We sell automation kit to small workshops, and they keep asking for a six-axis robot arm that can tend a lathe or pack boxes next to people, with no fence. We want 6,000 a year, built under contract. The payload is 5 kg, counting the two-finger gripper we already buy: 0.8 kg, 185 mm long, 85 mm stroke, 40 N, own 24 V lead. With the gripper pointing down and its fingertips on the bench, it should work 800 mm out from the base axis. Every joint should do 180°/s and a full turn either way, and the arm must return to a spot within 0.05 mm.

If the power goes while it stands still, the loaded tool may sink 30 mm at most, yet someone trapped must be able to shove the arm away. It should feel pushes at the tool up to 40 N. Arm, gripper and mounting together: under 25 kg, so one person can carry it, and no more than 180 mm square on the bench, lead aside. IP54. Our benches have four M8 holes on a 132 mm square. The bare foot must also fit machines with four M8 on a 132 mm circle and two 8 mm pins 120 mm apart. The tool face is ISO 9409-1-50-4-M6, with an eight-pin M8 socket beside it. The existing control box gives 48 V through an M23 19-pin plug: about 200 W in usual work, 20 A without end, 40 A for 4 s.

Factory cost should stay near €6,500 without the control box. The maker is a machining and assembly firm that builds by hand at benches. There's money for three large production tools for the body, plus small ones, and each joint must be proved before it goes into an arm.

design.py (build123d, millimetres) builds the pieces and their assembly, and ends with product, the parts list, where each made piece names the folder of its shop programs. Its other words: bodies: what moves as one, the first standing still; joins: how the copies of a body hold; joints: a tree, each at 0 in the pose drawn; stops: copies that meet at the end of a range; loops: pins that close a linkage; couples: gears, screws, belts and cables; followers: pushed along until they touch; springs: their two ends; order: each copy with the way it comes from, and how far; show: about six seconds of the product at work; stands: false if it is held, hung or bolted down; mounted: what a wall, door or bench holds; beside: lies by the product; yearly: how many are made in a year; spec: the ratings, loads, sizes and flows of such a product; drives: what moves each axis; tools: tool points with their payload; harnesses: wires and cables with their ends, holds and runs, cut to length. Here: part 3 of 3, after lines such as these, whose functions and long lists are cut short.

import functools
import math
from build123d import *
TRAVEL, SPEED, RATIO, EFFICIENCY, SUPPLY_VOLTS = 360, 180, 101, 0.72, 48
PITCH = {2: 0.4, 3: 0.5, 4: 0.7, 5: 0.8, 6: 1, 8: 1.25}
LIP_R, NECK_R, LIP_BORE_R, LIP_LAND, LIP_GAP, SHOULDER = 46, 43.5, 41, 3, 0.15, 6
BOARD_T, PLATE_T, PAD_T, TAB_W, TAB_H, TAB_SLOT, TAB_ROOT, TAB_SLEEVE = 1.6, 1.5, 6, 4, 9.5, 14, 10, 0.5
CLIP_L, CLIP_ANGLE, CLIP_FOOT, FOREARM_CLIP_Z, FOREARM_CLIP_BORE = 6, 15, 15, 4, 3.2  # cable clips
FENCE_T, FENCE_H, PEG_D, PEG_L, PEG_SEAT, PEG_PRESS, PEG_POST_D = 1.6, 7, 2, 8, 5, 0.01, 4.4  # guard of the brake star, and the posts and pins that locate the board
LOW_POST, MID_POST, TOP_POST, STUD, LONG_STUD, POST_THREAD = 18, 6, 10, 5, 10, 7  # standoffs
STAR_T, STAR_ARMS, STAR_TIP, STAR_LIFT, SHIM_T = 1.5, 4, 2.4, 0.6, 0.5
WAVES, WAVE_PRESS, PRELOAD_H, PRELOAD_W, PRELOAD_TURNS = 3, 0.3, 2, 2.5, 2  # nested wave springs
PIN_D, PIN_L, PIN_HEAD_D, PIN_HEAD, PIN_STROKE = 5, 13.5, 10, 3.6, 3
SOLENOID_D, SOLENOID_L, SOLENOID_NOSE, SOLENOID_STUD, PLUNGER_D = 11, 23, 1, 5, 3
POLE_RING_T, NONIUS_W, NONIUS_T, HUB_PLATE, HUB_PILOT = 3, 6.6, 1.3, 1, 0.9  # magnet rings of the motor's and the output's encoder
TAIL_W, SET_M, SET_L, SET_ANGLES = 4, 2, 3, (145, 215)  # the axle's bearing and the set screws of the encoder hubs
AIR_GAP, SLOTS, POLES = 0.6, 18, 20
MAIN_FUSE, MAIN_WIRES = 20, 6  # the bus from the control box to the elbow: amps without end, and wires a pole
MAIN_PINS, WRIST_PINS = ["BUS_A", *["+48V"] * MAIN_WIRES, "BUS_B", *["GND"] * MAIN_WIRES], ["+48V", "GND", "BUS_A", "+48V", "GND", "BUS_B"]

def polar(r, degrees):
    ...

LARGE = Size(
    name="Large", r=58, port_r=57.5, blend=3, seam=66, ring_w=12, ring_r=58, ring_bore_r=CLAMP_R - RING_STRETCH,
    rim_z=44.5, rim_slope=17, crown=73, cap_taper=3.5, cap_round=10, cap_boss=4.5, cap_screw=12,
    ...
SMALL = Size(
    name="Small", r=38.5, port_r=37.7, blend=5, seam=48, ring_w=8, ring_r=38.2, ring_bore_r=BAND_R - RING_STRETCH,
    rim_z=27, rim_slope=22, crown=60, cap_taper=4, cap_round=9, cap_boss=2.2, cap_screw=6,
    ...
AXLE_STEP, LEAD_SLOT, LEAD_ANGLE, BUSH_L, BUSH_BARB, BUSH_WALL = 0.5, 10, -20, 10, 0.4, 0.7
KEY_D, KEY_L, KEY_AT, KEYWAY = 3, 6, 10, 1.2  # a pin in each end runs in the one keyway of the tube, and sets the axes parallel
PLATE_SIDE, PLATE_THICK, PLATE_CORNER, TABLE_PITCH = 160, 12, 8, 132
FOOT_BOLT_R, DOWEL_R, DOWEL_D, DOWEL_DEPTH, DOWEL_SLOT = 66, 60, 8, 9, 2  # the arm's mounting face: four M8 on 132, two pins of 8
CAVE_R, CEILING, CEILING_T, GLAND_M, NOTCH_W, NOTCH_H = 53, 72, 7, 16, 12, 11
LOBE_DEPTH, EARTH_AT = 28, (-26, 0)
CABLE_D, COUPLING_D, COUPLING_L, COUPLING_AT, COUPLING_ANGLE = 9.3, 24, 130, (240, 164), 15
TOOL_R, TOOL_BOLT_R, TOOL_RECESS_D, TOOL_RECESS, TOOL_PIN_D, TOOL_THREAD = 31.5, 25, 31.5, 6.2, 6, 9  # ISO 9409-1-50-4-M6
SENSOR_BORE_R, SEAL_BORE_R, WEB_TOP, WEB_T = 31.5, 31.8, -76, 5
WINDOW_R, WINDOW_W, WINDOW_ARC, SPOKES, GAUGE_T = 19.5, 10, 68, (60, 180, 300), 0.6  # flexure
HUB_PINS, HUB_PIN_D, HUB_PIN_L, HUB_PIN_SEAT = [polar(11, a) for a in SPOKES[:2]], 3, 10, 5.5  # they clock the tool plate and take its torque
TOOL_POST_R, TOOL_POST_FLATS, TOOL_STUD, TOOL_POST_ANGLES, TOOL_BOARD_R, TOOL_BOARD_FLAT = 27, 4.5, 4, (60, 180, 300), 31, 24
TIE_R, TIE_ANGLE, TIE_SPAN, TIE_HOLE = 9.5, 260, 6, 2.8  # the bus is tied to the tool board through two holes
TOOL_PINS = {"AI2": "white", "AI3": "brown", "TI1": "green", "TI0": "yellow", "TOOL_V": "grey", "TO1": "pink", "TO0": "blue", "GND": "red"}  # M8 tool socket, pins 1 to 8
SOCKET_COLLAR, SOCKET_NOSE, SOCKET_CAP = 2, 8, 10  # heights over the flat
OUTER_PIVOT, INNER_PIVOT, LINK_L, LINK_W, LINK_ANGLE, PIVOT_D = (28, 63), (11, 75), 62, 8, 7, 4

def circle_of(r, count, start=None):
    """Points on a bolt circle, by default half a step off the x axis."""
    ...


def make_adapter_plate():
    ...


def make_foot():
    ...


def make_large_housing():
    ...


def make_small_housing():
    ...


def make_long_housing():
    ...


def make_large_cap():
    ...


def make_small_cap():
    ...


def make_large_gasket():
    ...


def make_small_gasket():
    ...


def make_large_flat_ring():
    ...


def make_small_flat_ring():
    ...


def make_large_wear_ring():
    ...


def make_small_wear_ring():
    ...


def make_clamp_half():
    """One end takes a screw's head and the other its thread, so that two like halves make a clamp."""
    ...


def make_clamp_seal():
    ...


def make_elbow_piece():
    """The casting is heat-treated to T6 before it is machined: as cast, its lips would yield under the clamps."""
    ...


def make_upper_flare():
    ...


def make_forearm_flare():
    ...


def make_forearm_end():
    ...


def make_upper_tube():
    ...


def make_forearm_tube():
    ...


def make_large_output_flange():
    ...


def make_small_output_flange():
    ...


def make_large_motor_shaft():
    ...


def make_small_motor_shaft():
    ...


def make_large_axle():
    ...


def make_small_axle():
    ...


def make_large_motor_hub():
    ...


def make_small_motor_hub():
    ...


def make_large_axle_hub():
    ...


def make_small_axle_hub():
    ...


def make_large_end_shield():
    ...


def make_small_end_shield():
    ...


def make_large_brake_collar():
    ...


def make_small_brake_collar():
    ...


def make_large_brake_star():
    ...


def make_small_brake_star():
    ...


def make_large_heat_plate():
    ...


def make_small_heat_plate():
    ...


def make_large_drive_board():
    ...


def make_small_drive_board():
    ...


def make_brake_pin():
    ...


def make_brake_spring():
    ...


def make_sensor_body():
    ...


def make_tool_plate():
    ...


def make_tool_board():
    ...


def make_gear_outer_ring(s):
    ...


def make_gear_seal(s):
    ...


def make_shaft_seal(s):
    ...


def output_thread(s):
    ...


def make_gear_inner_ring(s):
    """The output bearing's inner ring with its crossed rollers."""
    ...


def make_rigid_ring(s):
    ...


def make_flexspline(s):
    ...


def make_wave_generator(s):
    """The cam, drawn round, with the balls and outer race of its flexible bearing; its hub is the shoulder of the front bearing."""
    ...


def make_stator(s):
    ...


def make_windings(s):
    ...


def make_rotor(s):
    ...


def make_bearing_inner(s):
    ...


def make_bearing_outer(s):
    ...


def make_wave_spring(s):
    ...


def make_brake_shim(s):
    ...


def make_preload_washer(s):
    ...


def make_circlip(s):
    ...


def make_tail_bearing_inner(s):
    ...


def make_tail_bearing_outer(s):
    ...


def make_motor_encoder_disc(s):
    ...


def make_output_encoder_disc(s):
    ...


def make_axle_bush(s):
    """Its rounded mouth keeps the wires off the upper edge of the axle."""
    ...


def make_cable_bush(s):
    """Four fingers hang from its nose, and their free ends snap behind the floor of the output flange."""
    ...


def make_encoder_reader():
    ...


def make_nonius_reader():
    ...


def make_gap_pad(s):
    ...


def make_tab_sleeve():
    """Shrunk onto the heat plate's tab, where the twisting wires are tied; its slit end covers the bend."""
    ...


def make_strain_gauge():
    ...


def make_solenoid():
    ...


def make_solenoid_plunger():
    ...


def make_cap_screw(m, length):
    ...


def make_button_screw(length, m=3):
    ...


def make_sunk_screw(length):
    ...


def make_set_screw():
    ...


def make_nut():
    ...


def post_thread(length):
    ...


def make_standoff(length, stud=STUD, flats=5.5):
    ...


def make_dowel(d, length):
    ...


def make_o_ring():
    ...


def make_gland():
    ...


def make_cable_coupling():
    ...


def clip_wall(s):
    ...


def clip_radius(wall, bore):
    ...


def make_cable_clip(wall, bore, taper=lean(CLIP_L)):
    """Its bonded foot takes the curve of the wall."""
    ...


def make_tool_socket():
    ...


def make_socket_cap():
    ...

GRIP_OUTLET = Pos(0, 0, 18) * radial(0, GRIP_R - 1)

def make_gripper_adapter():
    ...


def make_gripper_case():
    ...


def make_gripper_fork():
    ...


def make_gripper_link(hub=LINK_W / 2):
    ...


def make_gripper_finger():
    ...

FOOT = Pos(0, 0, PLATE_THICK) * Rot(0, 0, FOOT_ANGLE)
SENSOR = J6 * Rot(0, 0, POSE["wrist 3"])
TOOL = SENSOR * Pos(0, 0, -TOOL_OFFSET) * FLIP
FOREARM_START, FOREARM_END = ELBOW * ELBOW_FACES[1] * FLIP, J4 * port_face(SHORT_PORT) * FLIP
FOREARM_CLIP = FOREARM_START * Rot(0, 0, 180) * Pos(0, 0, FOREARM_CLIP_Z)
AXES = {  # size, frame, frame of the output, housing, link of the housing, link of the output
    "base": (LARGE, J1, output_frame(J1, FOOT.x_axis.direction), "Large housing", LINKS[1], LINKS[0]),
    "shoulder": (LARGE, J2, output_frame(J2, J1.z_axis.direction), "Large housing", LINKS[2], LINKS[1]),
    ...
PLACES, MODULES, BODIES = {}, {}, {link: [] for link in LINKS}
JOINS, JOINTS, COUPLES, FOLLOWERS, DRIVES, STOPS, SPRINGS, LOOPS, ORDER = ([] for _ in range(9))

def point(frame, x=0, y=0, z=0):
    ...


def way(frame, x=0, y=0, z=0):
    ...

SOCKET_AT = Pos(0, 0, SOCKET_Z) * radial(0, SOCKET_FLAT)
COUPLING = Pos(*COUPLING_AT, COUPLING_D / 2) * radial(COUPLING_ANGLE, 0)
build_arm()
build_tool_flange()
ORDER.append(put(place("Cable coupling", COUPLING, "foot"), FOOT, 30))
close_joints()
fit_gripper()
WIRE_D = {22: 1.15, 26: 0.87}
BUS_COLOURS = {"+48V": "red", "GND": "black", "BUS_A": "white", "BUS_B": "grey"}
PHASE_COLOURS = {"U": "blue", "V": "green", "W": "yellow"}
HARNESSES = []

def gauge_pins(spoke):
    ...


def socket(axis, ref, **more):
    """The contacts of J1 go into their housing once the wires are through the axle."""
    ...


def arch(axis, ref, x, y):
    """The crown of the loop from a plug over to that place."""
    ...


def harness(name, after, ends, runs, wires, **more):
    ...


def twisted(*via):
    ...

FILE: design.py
def bus_wires(start, start_pins, end, end_pins, fuse):
    pins = lambda nets, net: [pin for pin, other in enumerate(nets, 1) if other == net]
    wires = []
    for net, colour in BUS_COLOURS.items():
        source = "FUSED" if net == "+48V" and fuse < MAIN_FUSE else net
        gauge, amps = (26, 0.05) if net.startswith("BUS") else (22 if fuse > SMALL.fuse else 26, round(fuse / end_pins.count(net), 2))
        wires += [[net if source == net else f"{source}>{net}", f"{start}.{a}", f"{end}.{b}", f"AWG{gauge} PTFE flex {colour}", amps] for a, b in zip(pins(start_pins, source), pins(end_pins, net))]
    return wires


def tie(axis, wires, **more):
    s, at = AXES[axis][:2]
    bundle_r = 0.6 * math.hypot(*(d for wire in wires for gauge, d in WIRE_D.items() if wire[3].startswith(f"AWG{gauge}")))
    return {"tie": {"tie": MODULES[axis]["tab"], "at": point(at, s.tab + TAB_SLEEVE + bundle_r + 0.05, 0, s.plate + TAB_H - 3.5), "along": way(at, z=1), **more}}


def down_the_axle(axis, length):
    """From J1 over the tie on the heat plate and through the hollow axle, where the wires twist."""
    s, at = AXES[axis][:2]
    return ["axle", s.leads["tie"], arch(axis, "J1", 0, 0), "tie", length, point(at, z=s.deck), point(at, z=s.hub_end)]


def clip(axis, after):
    s, at = AXES[axis][:2]
    eye = at * Rot(0, 0, CLIP_ANGLE) * Pos(clip_radius(clip_wall(s), s.clip_bore), 0, s.clip_z + CLIP_L / 2)
    return {f"{axis} clip": {"by": MODULES[axis]["clip"], "at": point(eye), "along": way(eye, z=1), "after": after}}


def up_the_port(axis):
    """In by the side port, behind the fence of the brake star, and past the board's flat through a clip to J2."""
    s, at = AXES[axis][:2]
    x, y = s.wire_gap
    return [point(at, s.r + 3, y / 3, 7), point(at, s.room_r - 0.8 * s.clip_bore, y, s.deck + 10), f"{axis} clip", s.leads["clip"], arch(axis, "J2", x, y), axis]


def wire_joint(axis):
    s, at = AXES[axis][:2]
    outlet, (x, y) = at * Rot(0, 0, LEAD_ANGLE) * Pos(s.motor_r - s.coil_rim, 0, s.stack_z + s.stack + s.coil / 2), s.wire_gap
    rows = len(s.phases) // 3
    leads = {str(k + 1): point(outlet, y=2.6 * (k // rows - 1), z=1.8 * (k % rows - (rows - 1) / 2)) for k in range(len(s.phases))}
    px, py, _ = s.sockets["J3"]  # the wide plug's leads are laid over its long side first, so that they lie flat under the cap
    over = [point(at, px + dx, py + dy, s.board + s.loop) for dx, dy in ((18, 8), (6, 9), (0, 5))] if s is LARGE else [arch(axis, "J3", x, -y)]
    harness(f"{axis} motor", MODULES[axis]["coils"], {"motor": {"on": MODULES[axis]["coils"], "by": "lead", "at": point(outlet), "out": way(outlet, 1), "row": way(outlet, y=1), "pins": leads},
                                                      "drive": socket(axis, "J3", after=MODULES[axis]["last"])},
            [["motor", s.leads["motor"], point(at, x, -y, s.deck + 6), point(at, x, -y, s.board + 12), *over, "drive"]],
            [[net, f"motor.{pin}", f"drive.{pin}", f"{s.phase_wire} {PHASE_COLOURS[net]}", s.amps / rows] for pin, net in enumerate(s.phases, 1)])
    stud, (x, y, _) = at * Pos(*s.pin, s.plate + SOLENOID_STUD), s.sockets["J4"]
    harness(f"{axis} brake", MODULES[axis]["last"], {"coil": {"on": MODULES[axis]["solenoid"], "by": "lead", "at": point(stud), "out": way(stud, z=1), "row": way(stud, y=1), "pitch": 1.2}, "drive": socket(axis, "J4")},
            [twisted("coil", s.leads["brake"], point(at, (s.pin[0] + x) / 2, (s.pin[1] + y) / 2 + 2, s.plate + 13), "drive")],
            [["COIL", "coil.1", "drive.1", "AWG28 red", 0.17], ["BRAKE", "coil.2", "drive.2", "AWG28 black", 0.17]])

def wire_arm():
    deck, bus, earth = CEILING + CEILING_T, bus_wires("strip", MAIN_PINS, "axle", LARGE.bus["J1"], MAIN_FUSE), str(len(MAIN_PINS) + 1)
    cores = [[net, str(pin), str(pin), *((f"{BUS_COLOURS[net]} 0.14 mm2", 0.05) if net.startswith("BUS") else (BUS_COLOURS[net], round(MAIN_FUSE / MAIN_WIRES, 2)))] for pin, net in enumerate(MAIN_PINS, 1)]
    cores.append(["PE", earth, earth, "green-yellow 1.5 mm2", 0])
    harness("base lead", "Earth screw-1", {"line": {"on": "Cable coupling-1", "drawn": "Cable coupling-1", "by": "M23 19", "at": point(COUPLING), "out": way(COUPLING, z=-1), "after": "Cable coupling-1"},
                          "strip": {"by": "strip", "at": point(FOOT, z=deck + 3), "along": way(FOOT, z=1)}, "axle": socket("base", "J1", after="@base joint"),
                          "earth": {"on": "Earth screw-1", "by": "ring M4", "at": point(FOOT, *EARTH_AT, deck), "out": way(FOOT, y=1), "row": way(FOOT, z=1)}},
            [["line", LEADS["outside"], point(FOOT, PLATE_SIDE / 2 + 10, 0, NOTCH_H / 2), point(FOOT, CAVE_R, 0, NOTCH_H / 2), point(FOOT, 15, 0, 21), "gland", 16, "strip"],
             [*down_the_axle("base", LEADS["base"]), "strip"], ["strip", LEADS["earth"], point(FOOT, -12, 18, deck + 7), "earth"]],
            [*bus, ["PE", f"strip.{earth}", "earth.1", "1.5 mm2 PTFE flex green-yellow"]],
            holds={**tie("base", bus, after="@base joint"), "gland": {"by": "Cable gland-1", "at": point(FOOT, z=CEILING - 6), "along": way(FOOT, z=1)}},
            cables=[{"kind": "15x0.34 screened robot cable", "d": CABLE_D, "from": "line", "to": "strip", "cores": cores}])
    in_forearm = [point(FOREARM_CLIP, 22, 0, -50), point(FOREARM_CLIP, 36, 0, -18), "forearm clip", LEADS["forearm tube"], point(FOREARM_END)]
    for name, axle_of, port_of, between, fuse in (("shoulder link", "shoulder", "base", [], MAIN_FUSE), ("wrist 2 link", "wrist 1", "wrist 2", [], SMALL.fuse),
                                                  ("wrist 3 link", "wrist 2", "wrist 3", [], SMALL.fuse), ("forearm link", "elbow", "wrist 1", in_forearm, LARGE.fuse)):
        shut = f"@{max(axle_of, port_of, key=list(AXES).index)} joint"
        wires = bus_wires("axle", AXES[axle_of][0].bus["J1"], port_of, AXES[port_of][0].bus["J2"], fuse)
        runs, holds = [[*down_the_axle(axle_of, LEADS[name]), *between, *up_the_port(port_of)]], tie(axle_of, wires) | clip(port_of, shut)
        if between:  # loose through the elbow, laid up from the clip in the forearm's flare on
            cut, eye = runs[0].index("forearm clip"), FOREARM_CLIP * Pos(clip_radius(LIP_BORE_R, FOREARM_CLIP_BORE), 0, CLIP_L / 2)
            runs = [runs[0][:cut + 1], twisted(*runs[0][cut:])]
            holds["forearm clip"] = {"by": "Forearm cable clip-1", "at": point(eye), "along": way(eye, z=1), "after": "@forearm"}
        harness(name, MODULES[axle_of]["last"], {"axle": socket(axle_of, "J1"), port_of: socket(port_of, "J2", after=shut)}, runs, wires, holds=holds)
    down, bench = up_the_port("shoulder")[::-1], MODULES["shoulder"]["last"]
    harness("upper arm link", bench, {"shoulder": socket("shoulder", "J2"), "elbow": socket("elbow", "J2", after="@elbow joint")},
            [twisted(*down[:4], LEADS["upper arm link"], *down[4:], *up_the_port("elbow"))],
            bus_wires("shoulder", MAIN_PINS, "elbow", MAIN_PINS, MAIN_FUSE), holds=clip("shoulder", bench) | clip("elbow", "@elbow joint"))


def wire_tool():
    board = lambda ref, **more: {"board": "Tool board-1", "ref": ref, **more}
    top = WEB_TOP + MID_POST + BOARD_T
    knot, bus = SENSOR * Rot(0, 0, TIE_ANGLE) * Pos(TIE_R, 0, top + 1.5), bus_wires("axle", SMALL.bus["J1"], "tool", WRIST_PINS, SMALL.fuse)
    harness("tool link", "Tool socket-1", {"axle": socket("wrist 3", "J1", after="@tool flange"), "tool": board("J1")},
            [[*down_the_axle("wrist 3", LEADS["tool link"]), "tool tie", LEADS["tool tie"], point(SENSOR, -8, -16, top + 4), "tool"]], bus,
            holds={**tie("wrist 3", bus, after="@tool flange"), "tool tie": {"tie": "Tool board-1", "at": point(knot), "along": way(knot, 1)}})
    back = SENSOR * SOCKET_AT * Pos(0, 0, -7)
    harness("tool socket leads", "Tool socket-1", {"socket": {"on": "Tool socket-1", "by": "lead", "at": point(back), "out": way(back, z=-1), "row": way(SENSOR, y=1), "pitch": 0.9}, "tool": board("J2", fitted_in_place=True)},
            [["socket", LEADS["tool socket"], "tool"]], [[net, f"socket.{pin}", f"tool.{pin}", f"AWG26 PTFE {colour}", 1.5 if net in ("TOOL_V", "GND") else 0.1] for pin, (net, colour) in enumerate(TOOL_PINS.items(), 1)])
    for k, angle in enumerate(SPOKES, 1):  # the leads run a third of a turn, so that they can be soldered with the board lifted
        tabs, channel = SENSOR * Rot(0, 0, angle) * Pos(WINDOW_R, 3, WEB_TOP + GAUGE_T + 0.3), k % 3 + 1
        ends = {"gauge": {"on": f"Strain gauge-{k}", "by": "lead", "at": point(tabs), "out": way(tabs, y=1), "row": way(tabs, 1), "pitch": 1}, "tool": board(f"J{channel + 2}", out=way(tabs, z=-1))}
        wires = [[net, f"gauge.{pin}", f"tool.{pin}", f"AWG32 PTFE {colour}", 0.004] for pin, (net, colour) in enumerate(gauge_pins(channel).items(), 1)]
        harness(f"gauge {k} leads", "Hub screw-1", ends, [["gauge", LEADS["gauge"], point(SENSOR, *polar(WINDOW_R, angle + 60), WEB_TOP + 1.5), "tool"]], wires)
    outlet = TOOL * GRIP_OUTLET * Pos(0, 0, 10)
    x, y, z = point(outlet, z=45)
    harness("gripper lead", "Gripper screw-2", {"gripper": {"on": "Gripper case-1", "by": "lead", "at": point(outlet), "out": way(outlet, z=1)},
                             "supply": {"by": "open", "body": "tool end", "at": [x, y, 10], "out": [0, 0, 1]}},
            [["gripper", LEADS["gripper"], [x, y, z - 40], "supply"]], [],
            cables=[{"kind": "4x0.25 robot cable", "d": 4.5, "from": "gripper", "to": "supply", "amps": 1}])


LEADS = {"outside": 356, "earth": 48, "base": 146, "shoulder link": 190, "upper arm link": 389, "forearm link": 268, "forearm tube": 350, "wrist 2 link": 175, "wrist 3 link": 146,
         "tool link": 124, "tool tie": 28, "tool socket": 16, "gauge": 50, "gripper": 320}  # free lengths
for name in AXES:
    wire_joint(name)
wire_arm()
wire_tool()


def copies(name, piece):
    return [at * piece for at in PLACES[name]]


if __name__ == "__main__":
    assembly = Compound(children=[
        *copies("Adapter plate", make_adapter_plate()),  # Adapter plate
        *copies("Foot", make_foot()),  # Foot
        *copies("Large housing", make_large_housing()),  # Large housing
        *copies("Small housing", make_small_housing()),  # Small housing
        *copies("Long housing", make_long_housing()),  # Long housing
        *copies("Elbow piece", make_elbow_piece()),  # Elbow piece
        *copies("Upper tube", make_upper_tube()),  # Upper tube
        *copies("Upper flare", make_upper_flare()),  # Upper flare
        *copies("Forearm tube", make_forearm_tube()),  # Forearm tube
        *copies("Forearm flare", make_forearm_flare()),  # Forearm flare
        *copies("Forearm end", make_forearm_end()),  # Forearm end
        *copies("Clamp half", make_clamp_half()),  # Clamp half
        *copies("Clamp seal", make_clamp_seal()),  # Clamp seal
        *copies("Sensor body", make_sensor_body()),  # Sensor body
        *copies("Tool plate", make_tool_plate()),  # Tool plate
        *copies("Tool board", make_tool_board()),  # Tool board
        *copies("Brake pin", make_brake_pin()),  # Brake pin
        *copies("Brake spring", make_brake_spring()),  # Brake spring
        *copies("Large cap", make_large_cap()),  # Large cap
        *copies("Large gasket", make_large_gasket()),  # Large gasket
        *copies("Large flat ring", make_large_flat_ring()),  # Large flat ring
        *copies("Large wear ring", make_large_wear_ring()),  # Large wear ring
        *copies("Large output flange", make_large_output_flange()),  # Large output flange
        *copies("Large motor shaft", make_large_motor_shaft()),  # Large motor shaft
        *copies("Large axle", make_large_axle()),  # Large axle
        *copies("Large motor hub", make_large_motor_hub()),  # Large motor hub
        *copies("Large axle hub", make_large_axle_hub()),  # Large axle hub
        *copies("Large end shield", make_large_end_shield()),  # Large end shield
        *copies("Large brake collar", make_large_brake_collar()),  # Large brake collar
        *copies("Large brake star", make_large_brake_star()),  # Large brake star
        *copies("Large heat plate", make_large_heat_plate()),  # Large heat plate
        *copies("Large drive board", make_large_drive_board()),  # Large drive board
        *copies("Large flexspline", make_flexspline(LARGE)),  # Large flexspline
        *copies("Large wave generator", make_wave_generator(LARGE)),  # Large wave generator
        *copies("Large rigid ring", make_rigid_ring(LARGE)),  # Large rigid ring
        *copies("Large gear outer ring", make_gear_outer_ring(LARGE)),  # Large gear outer ring
        *copies("Large gear inner ring", make_gear_inner_ring(LARGE)),  # Large gear inner ring
        *copies("Large gear seal", make_gear_seal(LARGE)),  # Large gear seal
        *copies("Large stator", make_stator(LARGE)),  # Large stator
        *copies("Large windings", make_windings(LARGE)),  # Large windings
        *copies("Large rotor", make_rotor(LARGE)),  # Large rotor
        *copies("Large shaft seal", make_shaft_seal(LARGE)),  # Large shaft seal
        *copies("Large motor encoder disc", make_motor_encoder_disc(LARGE)),  # Large motor encoder disc
        *copies("Large output encoder disc", make_output_encoder_disc(LARGE)),  # Large output encoder disc
        *copies("Large wave spring", make_wave_spring(LARGE)),  # Large wave spring
        *copies("Large preload washer", make_preload_washer(LARGE)),  # Large preload washer
        *copies("Large circlip", make_circlip(LARGE)),  # Large circlip
        *copies("Large cable bush", make_cable_bush(LARGE)),  # Large cable bush
        *copies("Large axle bush", make_axle_bush(LARGE)),  # Large axle bush
        *copies("Large brake shim", make_brake_shim(LARGE)),  # Large brake shim
        *copies("Large nonius reader", make_nonius_reader()),  # Large nonius reader
        *copies("Large tail bearing inner ring", make_tail_bearing_inner(LARGE)),  # Large tail bearing inner ring
        *copies("Large tail bearing outer ring", make_tail_bearing_outer(LARGE)),  # Large tail bearing outer ring
        *copies("Large gap pad", make_gap_pad(LARGE)),  # Large gap pad
        *copies("Large bearing inner ring", make_bearing_inner(LARGE)),  # Large bearing inner ring
        *copies("Large bearing outer ring", make_bearing_outer(LARGE)),  # Large bearing outer ring
        *copies("Large gear screw", make_cap_screw(LARGE.m, LARGE.bolt_l)),  # Large gear screw
        *copies("Large flange screw", make_cap_screw(LARGE.m, LARGE.out_bolt_l)),  # Large flange screw
        *copies("Large cap screw", make_button_screw(LARGE.cap_screw)),  # Large cap screw
        *copies("Small cap", make_small_cap()),  # Small cap
        *copies("Small gasket", make_small_gasket()),  # Small gasket
        *copies("Small flat ring", make_small_flat_ring()),  # Small flat ring
        *copies("Small wear ring", make_small_wear_ring()),  # Small wear ring
        *copies("Small output flange", make_small_output_flange()),  # Small output flange
        *copies("Small motor shaft", make_small_motor_shaft()),  # Small motor shaft
        *copies("Small axle", make_small_axle()),  # Small axle
        *copies("Small motor hub", make_small_motor_hub()),  # Small motor hub
        *copies("Small axle hub", make_small_axle_hub()),  # Small axle hub
        *copies("Small end shield", make_small_end_shield()),  # Small end shield
        *copies("Small brake collar", make_small_brake_collar()),  # Small brake collar
        *copies("Small brake star", make_small_brake_star()),  # Small brake star
        *copies("Small heat plate", make_small_heat_plate()),  # Small heat plate
        *copies("Small drive board", make_small_drive_board()),  # Small drive board
        *copies("Small flexspline", make_flexspline(SMALL)),  # Small flexspline
        *copies("Small wave generator", make_wave_generator(SMALL)),  # Small wave generator
        *copies("Small rigid ring", make_rigid_ring(SMALL)),  # Small rigid ring
        *copies("Small gear outer ring", make_gear_outer_ring(SMALL)),  # Small gear outer ring
        *copies("Small gear inner ring", make_gear_inner_ring(SMALL)),  # Small gear inner ring
        *copies("Small gear seal", make_gear_seal(SMALL)),  # Small gear seal
        *copies("Small stator", make_stator(SMALL)),  # Small stator
        *copies("Small windings", make_windings(SMALL)),  # Small windings
        *copies("Small rotor", make_rotor(SMALL)),  # Small rotor
        *copies("Small shaft seal", make_shaft_seal(SMALL)),  # Small shaft seal
        *copies("Small motor encoder disc", make_motor_encoder_disc(SMALL)),  # Small motor encoder disc
        *copies("Small output encoder disc", make_output_encoder_disc(SMALL)),  # Small output encoder disc
        *copies("Small wave spring", make_wave_spring(SMALL)),  # Small wave spring
        *copies("Small preload washer", make_preload_washer(SMALL)),  # Small preload washer
        *copies("Small circlip", make_circlip(SMALL)),  # Small circlip
        *copies("Small cable bush", make_cable_bush(SMALL)),  # Small cable bush
        *copies("Small axle bush", make_axle_bush(SMALL)),  # Small axle bush
        *copies("Small brake shim", make_brake_shim(SMALL)),  # Small brake shim
        *copies("Small nonius reader", make_nonius_reader()),  # Small nonius reader
        *copies("Small tail bearing inner ring", make_tail_bearing_inner(SMALL)),  # Small tail bearing inner ring
        *copies("Small tail bearing outer ring", make_tail_bearing_outer(SMALL)),  # Small tail bearing outer ring
        *copies("Small gap pad", make_gap_pad(SMALL)),  # Small gap pad
        *copies("Small bearing inner ring", make_bearing_inner(SMALL)),  # Small bearing inner ring
        *copies("Small bearing outer ring", make_bearing_outer(SMALL)),  # Small bearing outer ring
        *copies("Small gear screw", make_cap_screw(SMALL.m, SMALL.bolt_l)),  # Small gear screw
        *copies("Small flange screw", make_cap_screw(SMALL.m, SMALL.out_bolt_l)),  # Small flange screw
        *copies("Small cap screw", make_button_screw(SMALL.cap_screw)),  # Small cap screw
        *copies("Brake solenoid", make_solenoid()),  # Brake solenoid
        *copies("Solenoid plunger", make_solenoid_plunger()),  # Solenoid plunger
        *copies("Solenoid nut", make_nut()),  # Solenoid nut
        *copies("Encoder reader", make_encoder_reader()),  # Encoder reader
        *copies("Strain gauge", make_strain_gauge()),  # Strain gauge
        *copies("Low standoff", make_standoff(LOW_POST, LONG_STUD)),  # Low standoff
        *copies("Short standoff", make_standoff(MID_POST)),  # Short standoff
        *copies("Cap standoff", make_standoff(TOP_POST)),  # Cap standoff
        *copies("Tool standoff", make_standoff(MID_POST, TOOL_STUD, TOOL_POST_FLATS)),  # Tool standoff
        *copies("Set screw", make_set_screw()),  # Set screw
        *copies("Board pin", make_dowel(PEG_D, PEG_L)),  # Board pin
        *copies("Tube pin", make_dowel(KEY_D, KEY_L)),  # Tube pin
        *copies("Hub pin", make_dowel(HUB_PIN_D, HUB_PIN_L)),  # Hub pin
        *copies("Clamp screw", make_cap_screw(5, 20)),  # Clamp screw
        *copies("Wrist screw", make_button_screw(8)),  # Wrist screw
        *copies("Sunk wrist screw", make_sunk_screw(10)),  # Sunk wrist screw
        *copies("Foot bolt", make_cap_screw(8, 25)),  # Foot bolt
        *copies("Foot dowel", make_dowel(DOWEL_D, 16)),  # Foot dowel
        *copies("Earth screw", make_cap_screw(4, 8)),  # Earth screw
        *copies("Hub screw", make_button_screw(12, 4)),  # Hub screw
        *copies("Board screw", make_button_screw(5)),  # Board screw
        *copies("Tool O-ring", make_o_ring()),  # Tool O-ring
        *copies("Tool dowel", make_dowel(TOOL_PIN_D, 10)),  # Tool dowel
        *copies("Tool socket", make_tool_socket()),  # Tool socket
        *copies("Socket cap", make_socket_cap()),  # Socket cap
        *copies("Tab sleeve", make_tab_sleeve()),  # Tab sleeve
        *copies("Cable clip", make_cable_clip(clip_wall(LARGE), LARGE.clip_bore)),  # Cable clip
        *copies("Wrist cable clip", make_cable_clip(clip_wall(SMALL), SMALL.clip_bore)),  # Wrist cable clip
        *copies("Forearm cable clip", make_cable_clip(LIP_BORE_R, FOREARM_CLIP_BORE, 0)),  # Forearm cable clip
        *copies("Cable gland", make_gland()),  # Cable gland
        *copies("Cable coupling", make_cable_coupling()),  # Cable coupling
        *copies("Gripper bolt", make_cap_screw(6, 12)),  # Gripper bolt
        *copies("Gripper screw", make_button_screw(8)),  # Gripper screw
        *copies("Gripper adapter", make_gripper_adapter()),  # Gripper adapter
        *copies("Gripper case", make_gripper_case()),  # Gripper case
        *copies("Gripper fork", make_gripper_fork()),  # Gripper fork
        *copies("Gripper crank", make_gripper_link(INNER_PIVOT[0] - 0.7)),  # Gripper crank
        *copies("Gripper link", make_gripper_link()),  # Gripper link
        *copies("Gripper finger", make_gripper_finger()),  # Gripper finger
    ])

# ---- Pieces
GREY, BLUE, BRIGHT, STEEL = "#8b8d90 paint", "#8fbde3 plastic", "aluminium", "bright steel"
WROUGHT, DIE_CAST = "aluminium 6061-T6", "aluminium A380"
GRIPPER = "two-finger gripper, servo motor with worm gearbox, 24 V, stroke 85, 40 N"
SOLENOID = f"tubular push solenoid {SOLENOID_D} x {SOLENOID_L}, 72 ohm, stroke {PIN_STROKE}, holds 3 N on 12 V 2 W, starts with 2 N on a 0.1 s pulse of 48 V, with leads"


def made(name, material, finish):
    return {name: {"folder": name.lower().replace(" ", "_"), "material": material, "finish": finish}}


def bought(name, material, finish, grams, *threads):
    return {"bought": name, "material": material, "finish": finish, "grams": grams, **({"threads": list(threads)} if threads else {})}


def thread(male, m, start, end, pitch=None):
    return {"male": male, "d": m, "pitch": pitch or PITCH[m], "from": list(start), "to": list(end)}


def standoff(length, stud=STUD, flats=5.5):
    return bought(f"male-female hexagon standoff M3 x {length} + {stud}, {flats} across flats, brass", "brass", "nickel-plated", round(0.0056 * flats**2 * length + 0.3, 1),
                  thread(True, 3, (0, 0, 0), (0, 0, -stud)), thread(False, 3, (0, 0, length), (0, 0, length - post_thread(length))))


def nested_spring(inner, width, t, turns, fitted, free):
    """The name of a nested wave spring, with the force that its sizes give."""
    rate = turns * 200000 * width * t**3 * WAVES**4 / (3.88 * (2 * inner + width) ** 3) * (inner + width) / inner
    return f"nested wave spring washer {2 * inner:g} x {2 * (inner + width):g}, {turns} turns of {t}, free height {free}, {round(rate * (free - fitted), -1):.0f} N at {fitted}"


def joint_pieces(s, rpm, grams):
    emf = s.torque / (3 * s.amps) * math.radians(SPEED * RATIO) * math.sqrt(6)  # peak between two phases, at the joint's full speed
    motor = f"frameless torque motor {2 * s.motor_r} x {s.stack}, {SUPPLY_VOLTS} V, {s.torque} N m at {s.amps} A rms, {rpm} rpm, peak back-EMF {emf:.0f} at {SPEED * RATIO // 6} rpm"
    tail = f"thin ball bearing {s.tail_bearing} ZZ, {2 * s.axle_r} x {2 * s.tail_r:g} x {TAIL_W}"
    gear = f"strain wave reducer, hat unit {s.gear} with crossed roller bearing, {RATIO} to 1, {s.average} N m average torque"  # bore and output bolt circle to the robot maker's order
    disc = (f"magnetic nonius encoder disc {2 * s.between_tracks - NONIUS_W:g} x {2 * s.between_tracks + NONIUS_W:g} x {NONIUS_T} for {s.nonius_reader}, steel-backed, "
            f"master track of diameter {2 * s.master_track_r:.2f} with {s.pole_pairs} pole pairs and poles of {s.pole_length}, nonius track of diameter {2 * s.nonius_track_r:.2f} with {s.pole_pairs - 1} pole pairs")
    low = s.gear_face + s.spline_w
    tapped = [thread(False, s.m, (x, y, low), (x, y, low + output_thread(s))) for x, y in circle_of(s.out_bolt_r, s.bolts)]
    units = [("flexspline", gear, "alloy steel", STEEL), ("wave generator", gear, "bearing steel", STEEL), ("rigid ring", gear, "ductile iron", "grey steel"),
             ("gear outer ring", gear, "bearing steel", "grey steel"), ("gear inner ring", gear, "bearing steel", STEEL), ("gear seal", gear, "rubber NBR", "black rubber"),
             ("stator", f"stator of {motor}", "electrical steel", "grey steel"), ("windings", f"stator of {motor}", "copper", "copper"), ("rotor", f"rotor of {motor}", "steel", "nickel-plated"),
             ("shaft seal", f"rotary shaft seal {2 * s.land_r} x {2 * s.seal_r} x {s.seal_w}, type A, nbr", "rubber NBR", "black rubber"),
             ("motor encoder disc", f"magnetic encoder ring {2 * s.pole_bore_r:g} x {2 * s.pole_r:g} x {POLE_RING_T}, {POLES} poles on its face, bonded NdFeB of 0.68 T", "bonded neodymium magnet", "black plastic"),
             ("output encoder disc", disc, "steel", "blackened steel"),
             ("wave spring", nested_spring(s.journal_r + 0.2, s.wave_w, s.wave_t, s.wave_turns, s.wave_h, s.wave_free), "spring steel", STEEL),
             ("preload washer", nested_spring(s.bearing_r - 0.2 - PRELOAD_W, PRELOAD_W, s.preload_t, PRELOAD_TURNS, PRELOAD_H, s.preload_free), "spring steel", STEEL),
             ("circlip", f"shaft circlip DIN 471 {2 * s.journal_r:g} x {s.clip_t}, groove {2 * s.clip_r:g} x {s.clip_slot}", "spring steel", "blackened spring steel"),
             ("gap pad", f"thermal gap pad {s.pad[2]} x {s.pad[3]} x {PAD_T}, 5 W/mK", "silicone", "#b9a7b5 rubber"),
             ("cable bush", f"nylon snap bush for a cable hole of {2 * s.bush_r:g}", "PA6", "black plastic"),
             ("axle bush", f"flanged nylon bush for a bore of {2 * s.axle_bore_r:g}", "PA6", "black plastic"),
             ("brake shim", f"shim ring DIN 988 {2 * s.journal_r:g} x {2 * s.shim_r:g} x {SHIM_T}, hardened", "spring steel", STEEL),
             ("nonius reader", f"magnetic nonius reader chip {s.nonius_reader}, DFN 5 x 5, absolute, {s.bits} bit", "epoxy", "black plastic"),
             ("tail bearing inner ring", tail, "bearing steel", STEEL), ("tail bearing outer ring", tail, "bearing steel", STEEL)]
    pieces = {f"{s.name} {name}": bought(what, material, finish, g, *(tapped if name == "gear inner ring" else [])) for (name, what, material, finish), g in zip(units, grams)}
    for name in ("wave spring", "preload washer", "circlip"):
        pieces[f"{s.name} {name}"]["flexible"] = True
    for name, what in (("bearing inner ring", f"BEARING {s.bearing}"), ("bearing outer ring", f"BEARING {s.bearing}"), ("gear screw", f"ISO4762 M{s.m}x{s.bolt_l}"),
                       ("flange screw", f"ISO4762 M{s.m}x{s.out_bolt_l}"), ("cap screw", f"ISO7380 M3x{s.cap_screw}")):
        pieces[f"{s.name} {name}"] = {"bought": what}
    pieces[f"{s.name} cap screw"]["finish"] = "stainless steel"
    for name, material, finish in (("cap", "PC-ABS", BLUE), ("gasket", "foam", "black foam"), ("flat ring", "rubber NBR", "black rubber"), ("wear ring", "PTFE", "#c9c9c9 plastic"),
                                   ("output flange", "aluminium 7075-T6", BRIGHT), ("motor shaft", "alloy steel 42CrMo4", STEEL), ("axle", "stainless steel 304", "stainless steel"),
                                   ("motor hub", WROUGHT, BRIGHT), ("axle hub", WROUGHT, BRIGHT), ("end shield", DIE_CAST, BRIGHT), ("brake collar", "steel C45", STEEL), ("brake star", "spring steel", "blackened steel"),
                                   ("heat plate", "aluminium 5052-H32", BRIGHT), ("drive board", "FR4", "green")):
        pieces |= made(f"{s.name} {name}", material, finish)
    return pieces


PIECES = {
    **made("Adapter plate", WROUGHT, BRIGHT), **made("Foot", WROUGHT, BRIGHT),
    **made("Large housing", DIE_CAST, GREY), **made("Small housing", DIE_CAST, GREY), **made("Long housing", DIE_CAST, GREY), **made("Elbow piece", "aluminium A356", GREY),
    **made("Upper tube", WROUGHT, BRIGHT), **made("Upper flare", WROUGHT, BRIGHT),
    **made("Forearm tube", WROUGHT, BRIGHT), **made("Forearm flare", WROUGHT, BRIGHT), **made("Forearm end", WROUGHT, BRIGHT),
    **made("Clamp half", "aluminium 7075-T6", BRIGHT), **made("Clamp seal", "foam", "black foam"),
    **made("Brake pin", "bolt steel 23MnB4", STEEL), **made("Brake spring", "spring steel", STEEL),
    **made("Sensor body", "aluminium 7075-T6", BRIGHT), **made("Tool plate", WROUGHT, BRIGHT), **made("Tool board", "FR4", "green"),
    **joint_pieces(LARGE, 3100, (115, 140, 175, 460, 320, 2, 255, 100, 148, 6, 16, 7, 4.3, 2.1, 1.9, 7, 0.4, 0.4, 1.8, 0.1, 2, 3.7)),
    **joint_pieces(SMALL, 3800, (38, 25, 43, 155, 80, 1, 40, 38, 33, 2, 5.9, 3.8, 1.5, 0.7, 0.8, 4, 0.2, 0.2, 0.9, 0.1, 1.1, 2)),
    "Brake solenoid": bought(SOLENOID, "steel", "zinc steel", 11, thread(True, 5, (0, 0, SOLENOID_L), (0, 0, SOLENOID_L + SOLENOID_STUD))),
    "Solenoid plunger": bought(SOLENOID, "steel", STEEL, 1),
    "Solenoid nut": {"bought": "ISO4035 M5"},
    "Encoder reader": bought("magnetic angle sensor chip MA600, QFN 3 x 3, for 20 to 80 mT, 15 bit a pole pair", "epoxy", "black plastic", 0.02),
    "Strain gauge": bought("strain gauge 8 x 7, two full bridges of 1000 ohm with their grids at its corners, compensated for aluminium, with leads", "polyimide", "#c98a2b plastic", 0.1),
    "Low standoff": standoff(LOW_POST, LONG_STUD), "Short standoff": standoff(MID_POST), "Cap standoff": standoff(TOP_POST), "Tool standoff": standoff(MID_POST, TOOL_STUD, TOOL_POST_FLATS),
    "Set screw": {"bought": f"ISO4026 M{SET_M}x{SET_L}"}, "Board pin": {"bought": f"ISO2338 {PEG_D}x{PEG_L}"},
    "Tube pin": {"bought": f"ISO2338 {KEY_D}x{KEY_L}"}, "Hub pin": {"bought": f"ISO2338 {HUB_PIN_D}x{HUB_PIN_L}"},
    "Clamp screw": {"bought": "ISO4762 M5x20"}, "Wrist screw": {"bought": "ISO7380 M3x8"},
    "Sunk wrist screw": bought("countersunk hexalobular screw ISO 14581 M3 x 10", "steel", "zinc steel", 0.5, thread(True, 3, (0, 0, -1.3), (0, 0, -10))),
    "Foot bolt": {"bought": "ISO4762 M8x25", "finish": "zinc steel"}, "Foot dowel": {"bought": "ISO2338 8x16"}, "Earth screw": {"bought": "ISO4762 M4x8"},
    "Hub screw": {"bought": "ISO7380 M4x12"}, "Board screw": {"bought": "ISO7380 M3x5"}, "Tool O-ring": {"bought": "ORING 60x2"},
    "Tool dowel": {"bought": "ISO2338 6x10"}, "Gripper bolt": {"bought": "ISO4762 M6x12"}, "Gripper screw": {"bought": "ISO7380 M3x8"},
    "Tab sleeve": bought("adhesive-lined heat-shrink sleeve 4.8, polyolefin", "PE", "black plastic", 0.05),
    "Cable clip": bought("self-adhesive cable clip for 5 mm, nylon", "PA6", "black plastic", 0.3),
    "Wrist cable clip": bought("self-adhesive cable clip for 2.5 mm, nylon", "PA6", "black plastic", 0.3),
    "Forearm cable clip": bought("self-adhesive cable clip for 3 mm, nylon", "PA6", "black plastic", 0.3),
    "Cable gland": bought("brass cable gland M16 x 1.5, short, cable 5 to 10 mm, IP68", "brass", "nickel-plated", 22, thread(True, GLAND_M, (0, 0, 0), (0, 0, -8), 1.5)),
    "Cable coupling": bought("in-line circular plug M23, 19 pins, 8 A each, with its mate", "zinc", "nickel-plated", 160),
    "Tool socket": bought("circular connector M8, 8 pins, sealed panel socket with leads, 30 V, 1.5 A, IP67", "brass", "nickel-plated", 5, thread(True, 8, (0, 0, 0), (0, 0, -7), 1),
                          thread(True, 8, (0, 0, SOCKET_COLLAR), (0, 0, SOCKET_NOSE), 1)),
    "Socket cap": bought("screw dust cap for circular connector M8", "brass", "nickel-plated", 2.7, thread(False, 8, (0, 0, SOCKET_COLLAR), (0, 0, SOCKET_NOSE), 1)),
    "Gripper adapter": bought("gripper adapter ISO 9409-1-50-4-M6", "aluminium", "#3b3b41 paint", 95,
                              *[thread(False, 3, (0, y * TOOL_R, 8), (0, y * (TOOL_R - 8), 8)) for y in (1, -1)]),
    "Gripper case": bought(GRIPPER, "aluminium", "#3b3b41 paint", 480), "Gripper fork": bought(GRIPPER, "aluminium", BRIGHT, 55),
    "Gripper crank": bought(GRIPPER, "aluminium", BRIGHT, 30), "Gripper link": bought(GRIPPER, "aluminium", BRIGHT, 20), "Gripper finger": bought(GRIPPER, "aluminium", BRIGHT, 30),
}

product = {
    "name": "Six-axis collaborative robot arm, 5 kg (UR5e), with two-finger gripper",
    "yearly": 6000,
    "pieces": PIECES, "bodies": BODIES, "joins": JOINS, "joints": JOINTS, "couples": COUPLES, "loops": LOOPS,
    "followers": FOLLOWERS, "stops": STOPS, "springs": SPRINGS, "drives": DRIVES, "order": ORDER, "harnesses": HARNESSES,
    # The payload includes the gripper. The gears' ratings are means over a cycle: held out level without end, the wrists carry 5 kg up to 75 from the flange,
    # or 3 kg in the fingers; 4.2 kg in the fingers takes half of their peak torque.
    "tools": [{"on": "Tool plate-1", "at": point(TOOL), "payload_kg": 5}],
    "stands": False, "mounted": ["Adapter plate-1"], "beside": ["Cable coupling-1"],
    "show": [
        {"move": {"grip": 28, "base": 12, "shoulder": -24, "elbow": 30, "wrist 1": -22, "wrist 2": -12}, "seconds": 1.3},
        {"move": {"grip": -5}, "seconds": 0.6},
        {"move": {"wrist 3": 45}, "seconds": 0.7},
        {"move": {"base": 70, "shoulder": 12, "elbow": -8, "wrist 1": -26, "wrist 2": 35}, "seconds": 1.6},
        {"move": {"wrist 3": 0, "grip": 28}, "seconds": 0.8},
        {"move": {"base": 0, "shoulder": 0, "elbow": 0, "wrist 1": 0, "wrist 2": 0, "grip": 0}, "seconds": 1.5},
    ],
    "spec": {"grams": 20600 + 800 + 800,
             "volts": SUPPLY_VOLTS, "watts": 200, "ip": 54, "mates": [["Tool plate-1", "PCD 50"], ["Foot-1", "PCD 132"]]},
}
